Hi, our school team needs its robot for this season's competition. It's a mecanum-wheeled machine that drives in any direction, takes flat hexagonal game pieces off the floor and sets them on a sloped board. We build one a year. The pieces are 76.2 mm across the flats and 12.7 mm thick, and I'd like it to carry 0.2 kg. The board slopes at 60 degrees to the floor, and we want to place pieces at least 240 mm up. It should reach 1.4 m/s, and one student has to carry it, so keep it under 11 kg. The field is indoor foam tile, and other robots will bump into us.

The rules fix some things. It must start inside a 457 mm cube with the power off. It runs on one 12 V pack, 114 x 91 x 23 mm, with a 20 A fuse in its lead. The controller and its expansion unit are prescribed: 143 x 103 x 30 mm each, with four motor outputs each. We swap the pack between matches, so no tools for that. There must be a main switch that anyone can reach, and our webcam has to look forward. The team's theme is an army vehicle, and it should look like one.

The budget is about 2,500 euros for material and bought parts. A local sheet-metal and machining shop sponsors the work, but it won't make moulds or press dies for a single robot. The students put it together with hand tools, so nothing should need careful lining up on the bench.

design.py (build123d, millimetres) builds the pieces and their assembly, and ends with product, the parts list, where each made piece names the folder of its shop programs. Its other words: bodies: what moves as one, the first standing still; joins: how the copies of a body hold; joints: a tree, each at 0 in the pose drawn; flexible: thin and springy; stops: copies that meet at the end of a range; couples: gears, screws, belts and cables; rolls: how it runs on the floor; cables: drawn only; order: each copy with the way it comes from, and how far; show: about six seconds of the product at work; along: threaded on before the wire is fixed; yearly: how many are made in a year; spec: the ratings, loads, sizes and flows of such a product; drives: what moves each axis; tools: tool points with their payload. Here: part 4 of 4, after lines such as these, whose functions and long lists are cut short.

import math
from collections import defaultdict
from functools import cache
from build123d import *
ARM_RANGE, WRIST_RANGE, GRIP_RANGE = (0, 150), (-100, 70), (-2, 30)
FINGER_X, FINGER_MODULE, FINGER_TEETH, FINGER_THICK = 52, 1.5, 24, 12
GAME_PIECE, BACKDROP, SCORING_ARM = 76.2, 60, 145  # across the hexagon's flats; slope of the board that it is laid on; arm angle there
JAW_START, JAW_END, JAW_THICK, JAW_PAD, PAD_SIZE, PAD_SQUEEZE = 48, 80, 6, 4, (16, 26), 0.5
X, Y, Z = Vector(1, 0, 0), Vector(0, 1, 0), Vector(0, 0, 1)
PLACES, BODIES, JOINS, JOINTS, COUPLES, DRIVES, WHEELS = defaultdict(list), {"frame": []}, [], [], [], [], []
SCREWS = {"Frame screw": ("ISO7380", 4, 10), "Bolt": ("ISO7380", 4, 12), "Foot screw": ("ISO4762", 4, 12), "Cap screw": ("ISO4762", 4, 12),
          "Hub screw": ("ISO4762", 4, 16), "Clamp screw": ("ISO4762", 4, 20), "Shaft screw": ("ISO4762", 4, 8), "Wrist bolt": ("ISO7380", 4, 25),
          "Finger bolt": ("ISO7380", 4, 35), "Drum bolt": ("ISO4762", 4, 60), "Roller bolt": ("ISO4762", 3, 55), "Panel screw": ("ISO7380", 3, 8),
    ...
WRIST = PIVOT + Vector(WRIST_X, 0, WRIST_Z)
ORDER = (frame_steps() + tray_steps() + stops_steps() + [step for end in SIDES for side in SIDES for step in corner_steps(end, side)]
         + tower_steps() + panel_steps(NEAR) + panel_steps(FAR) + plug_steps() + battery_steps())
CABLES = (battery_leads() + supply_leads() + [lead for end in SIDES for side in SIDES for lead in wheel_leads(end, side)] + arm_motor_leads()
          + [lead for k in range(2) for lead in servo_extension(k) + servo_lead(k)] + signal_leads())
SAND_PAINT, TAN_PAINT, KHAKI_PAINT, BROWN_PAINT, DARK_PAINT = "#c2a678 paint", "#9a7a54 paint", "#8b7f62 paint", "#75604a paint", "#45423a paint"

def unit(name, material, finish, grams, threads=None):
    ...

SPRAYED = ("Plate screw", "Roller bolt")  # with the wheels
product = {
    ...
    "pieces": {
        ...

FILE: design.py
        "Link plug": unit("JST PH plug, 3 pins", "PA6", "white plastic", 1),  # the hubs' RS485 port
        "Servo plug": unit("servo plug, 3 pins", "PA6", "black plastic", 1),
        "Servo socket": unit("servo extension socket, 3 pins", "PA6", "black plastic", 1),
        "USB plug": unit("USB plug", "PA6", "black plastic", 1),
        **{name: {"bought": f"{standard} {'' if standard == 'TAPPING' else 'M'}{d}x{length}", "finish": BROWN_PAINT if name in SPRAYED else "zinc steel"}
           for name, (standard, d, length) in SCREWS.items()}},
    "bodies": BODIES,
    "joins": JOINS,
    "joints": JOINTS,
    "couples": COUPLES,
    "stops": [{"joint": "arm", "at": ARM_RANGE[0], "between": ["Arm beam-1", "Rest pad-1"]},
              {"joint": "grip", "at": GRIP_RANGE[0], "between": ["Driven finger-1", "Hand-1"]}],
    # Peak is the torque at stall, within the current limit below; speed is without load; rated is a quarter to a third of stall.
    "drives": DRIVES,
    "rolls": {"along": [1, 0, 0], "wheels": WHEELS},
    "tools": [{"on": "Hand-1", "at": list(WRIST + X * (FINGER_X + JAW_END - PAD_SIZE[0] / 2)), "payload_kg": 0.2}],
    # Rails: 12 V from the pack, through its 20 A fuse, its plug and the main switch to the control hub, and on to the expansion hub
    #   (XT30, 14 AWG), as the competition prescribes; 5 V, 2 A for each pair of servo ports, 5 V, 1.5 A for USB and 3.3 V, 1 A for
    #   encoders and sensor, all made in the hubs.
    # Current: pack, fuse and leads have 0.15 ohm and a stalled motor 1.3, so all five stalled draw 29 A, under the plugs' 30 A peak.
    #   The program reads the hubs' current sensors, and holds the sum to 20 A (fuse, switch) for 2 s and to 15 A (plugs) after that;
    #   the arm has its 9.2 A first, and the wheels share the rest. They slip on the floor at 3.5 A each.
    # Stop: the main switch opens the 12 V rail to both hubs, and so every drive; its two red leads push onto its tabs.
    # Motors, 9.2 A at stall, each on a 10 A driver by an 18 AWG pair, with a four-core lead from its encoder to the port of that number:
    #   control hub 0 near front wheel, 1 near rear wheel, 3 arm; expansion hub 1 far rear wheel, 2 far front wheel.
    # Servos, 2.1 A at stall, by three-core extensions to plugs in the beam, each on a pair of ports of its own: control hub servo 0 wrist, servo 2 gripper.
    # There are no brakes or fans: without power the arm sinks onto its rest, and the hand hangs clear of the floor.
    # Home switch: control hub digital 0, three-core lead. Webcam: control hub USB. Hub to hub: RS485, three-core lead.
    "cables": CABLES,
    "order": ORDER,
    "show": [{"light": True, "seconds": 0.2},
             {"move": {"roll": 200, "wrist": -90, "grip": 25}, "seconds": 1.2},
             {"move": {"grip": 0}, "seconds": 0.5},
             {"move": {"arm": SCORING_ARM, "wrist": 270 - BACKDROP - SCORING_ARM, "roll": -100}, "seconds": 2},
             {"move": {"grip": 20}, "seconds": 0.4},
             {"move": {"arm": 0, "wrist": 0, "grip": GRIP_RANGE[0], "roll": 0}, "seconds": 1.6},
             {"move": {"grip": 0}, "seconds": 0.3}],
    "spec": {"grams": 9000, "volts": 12},
}
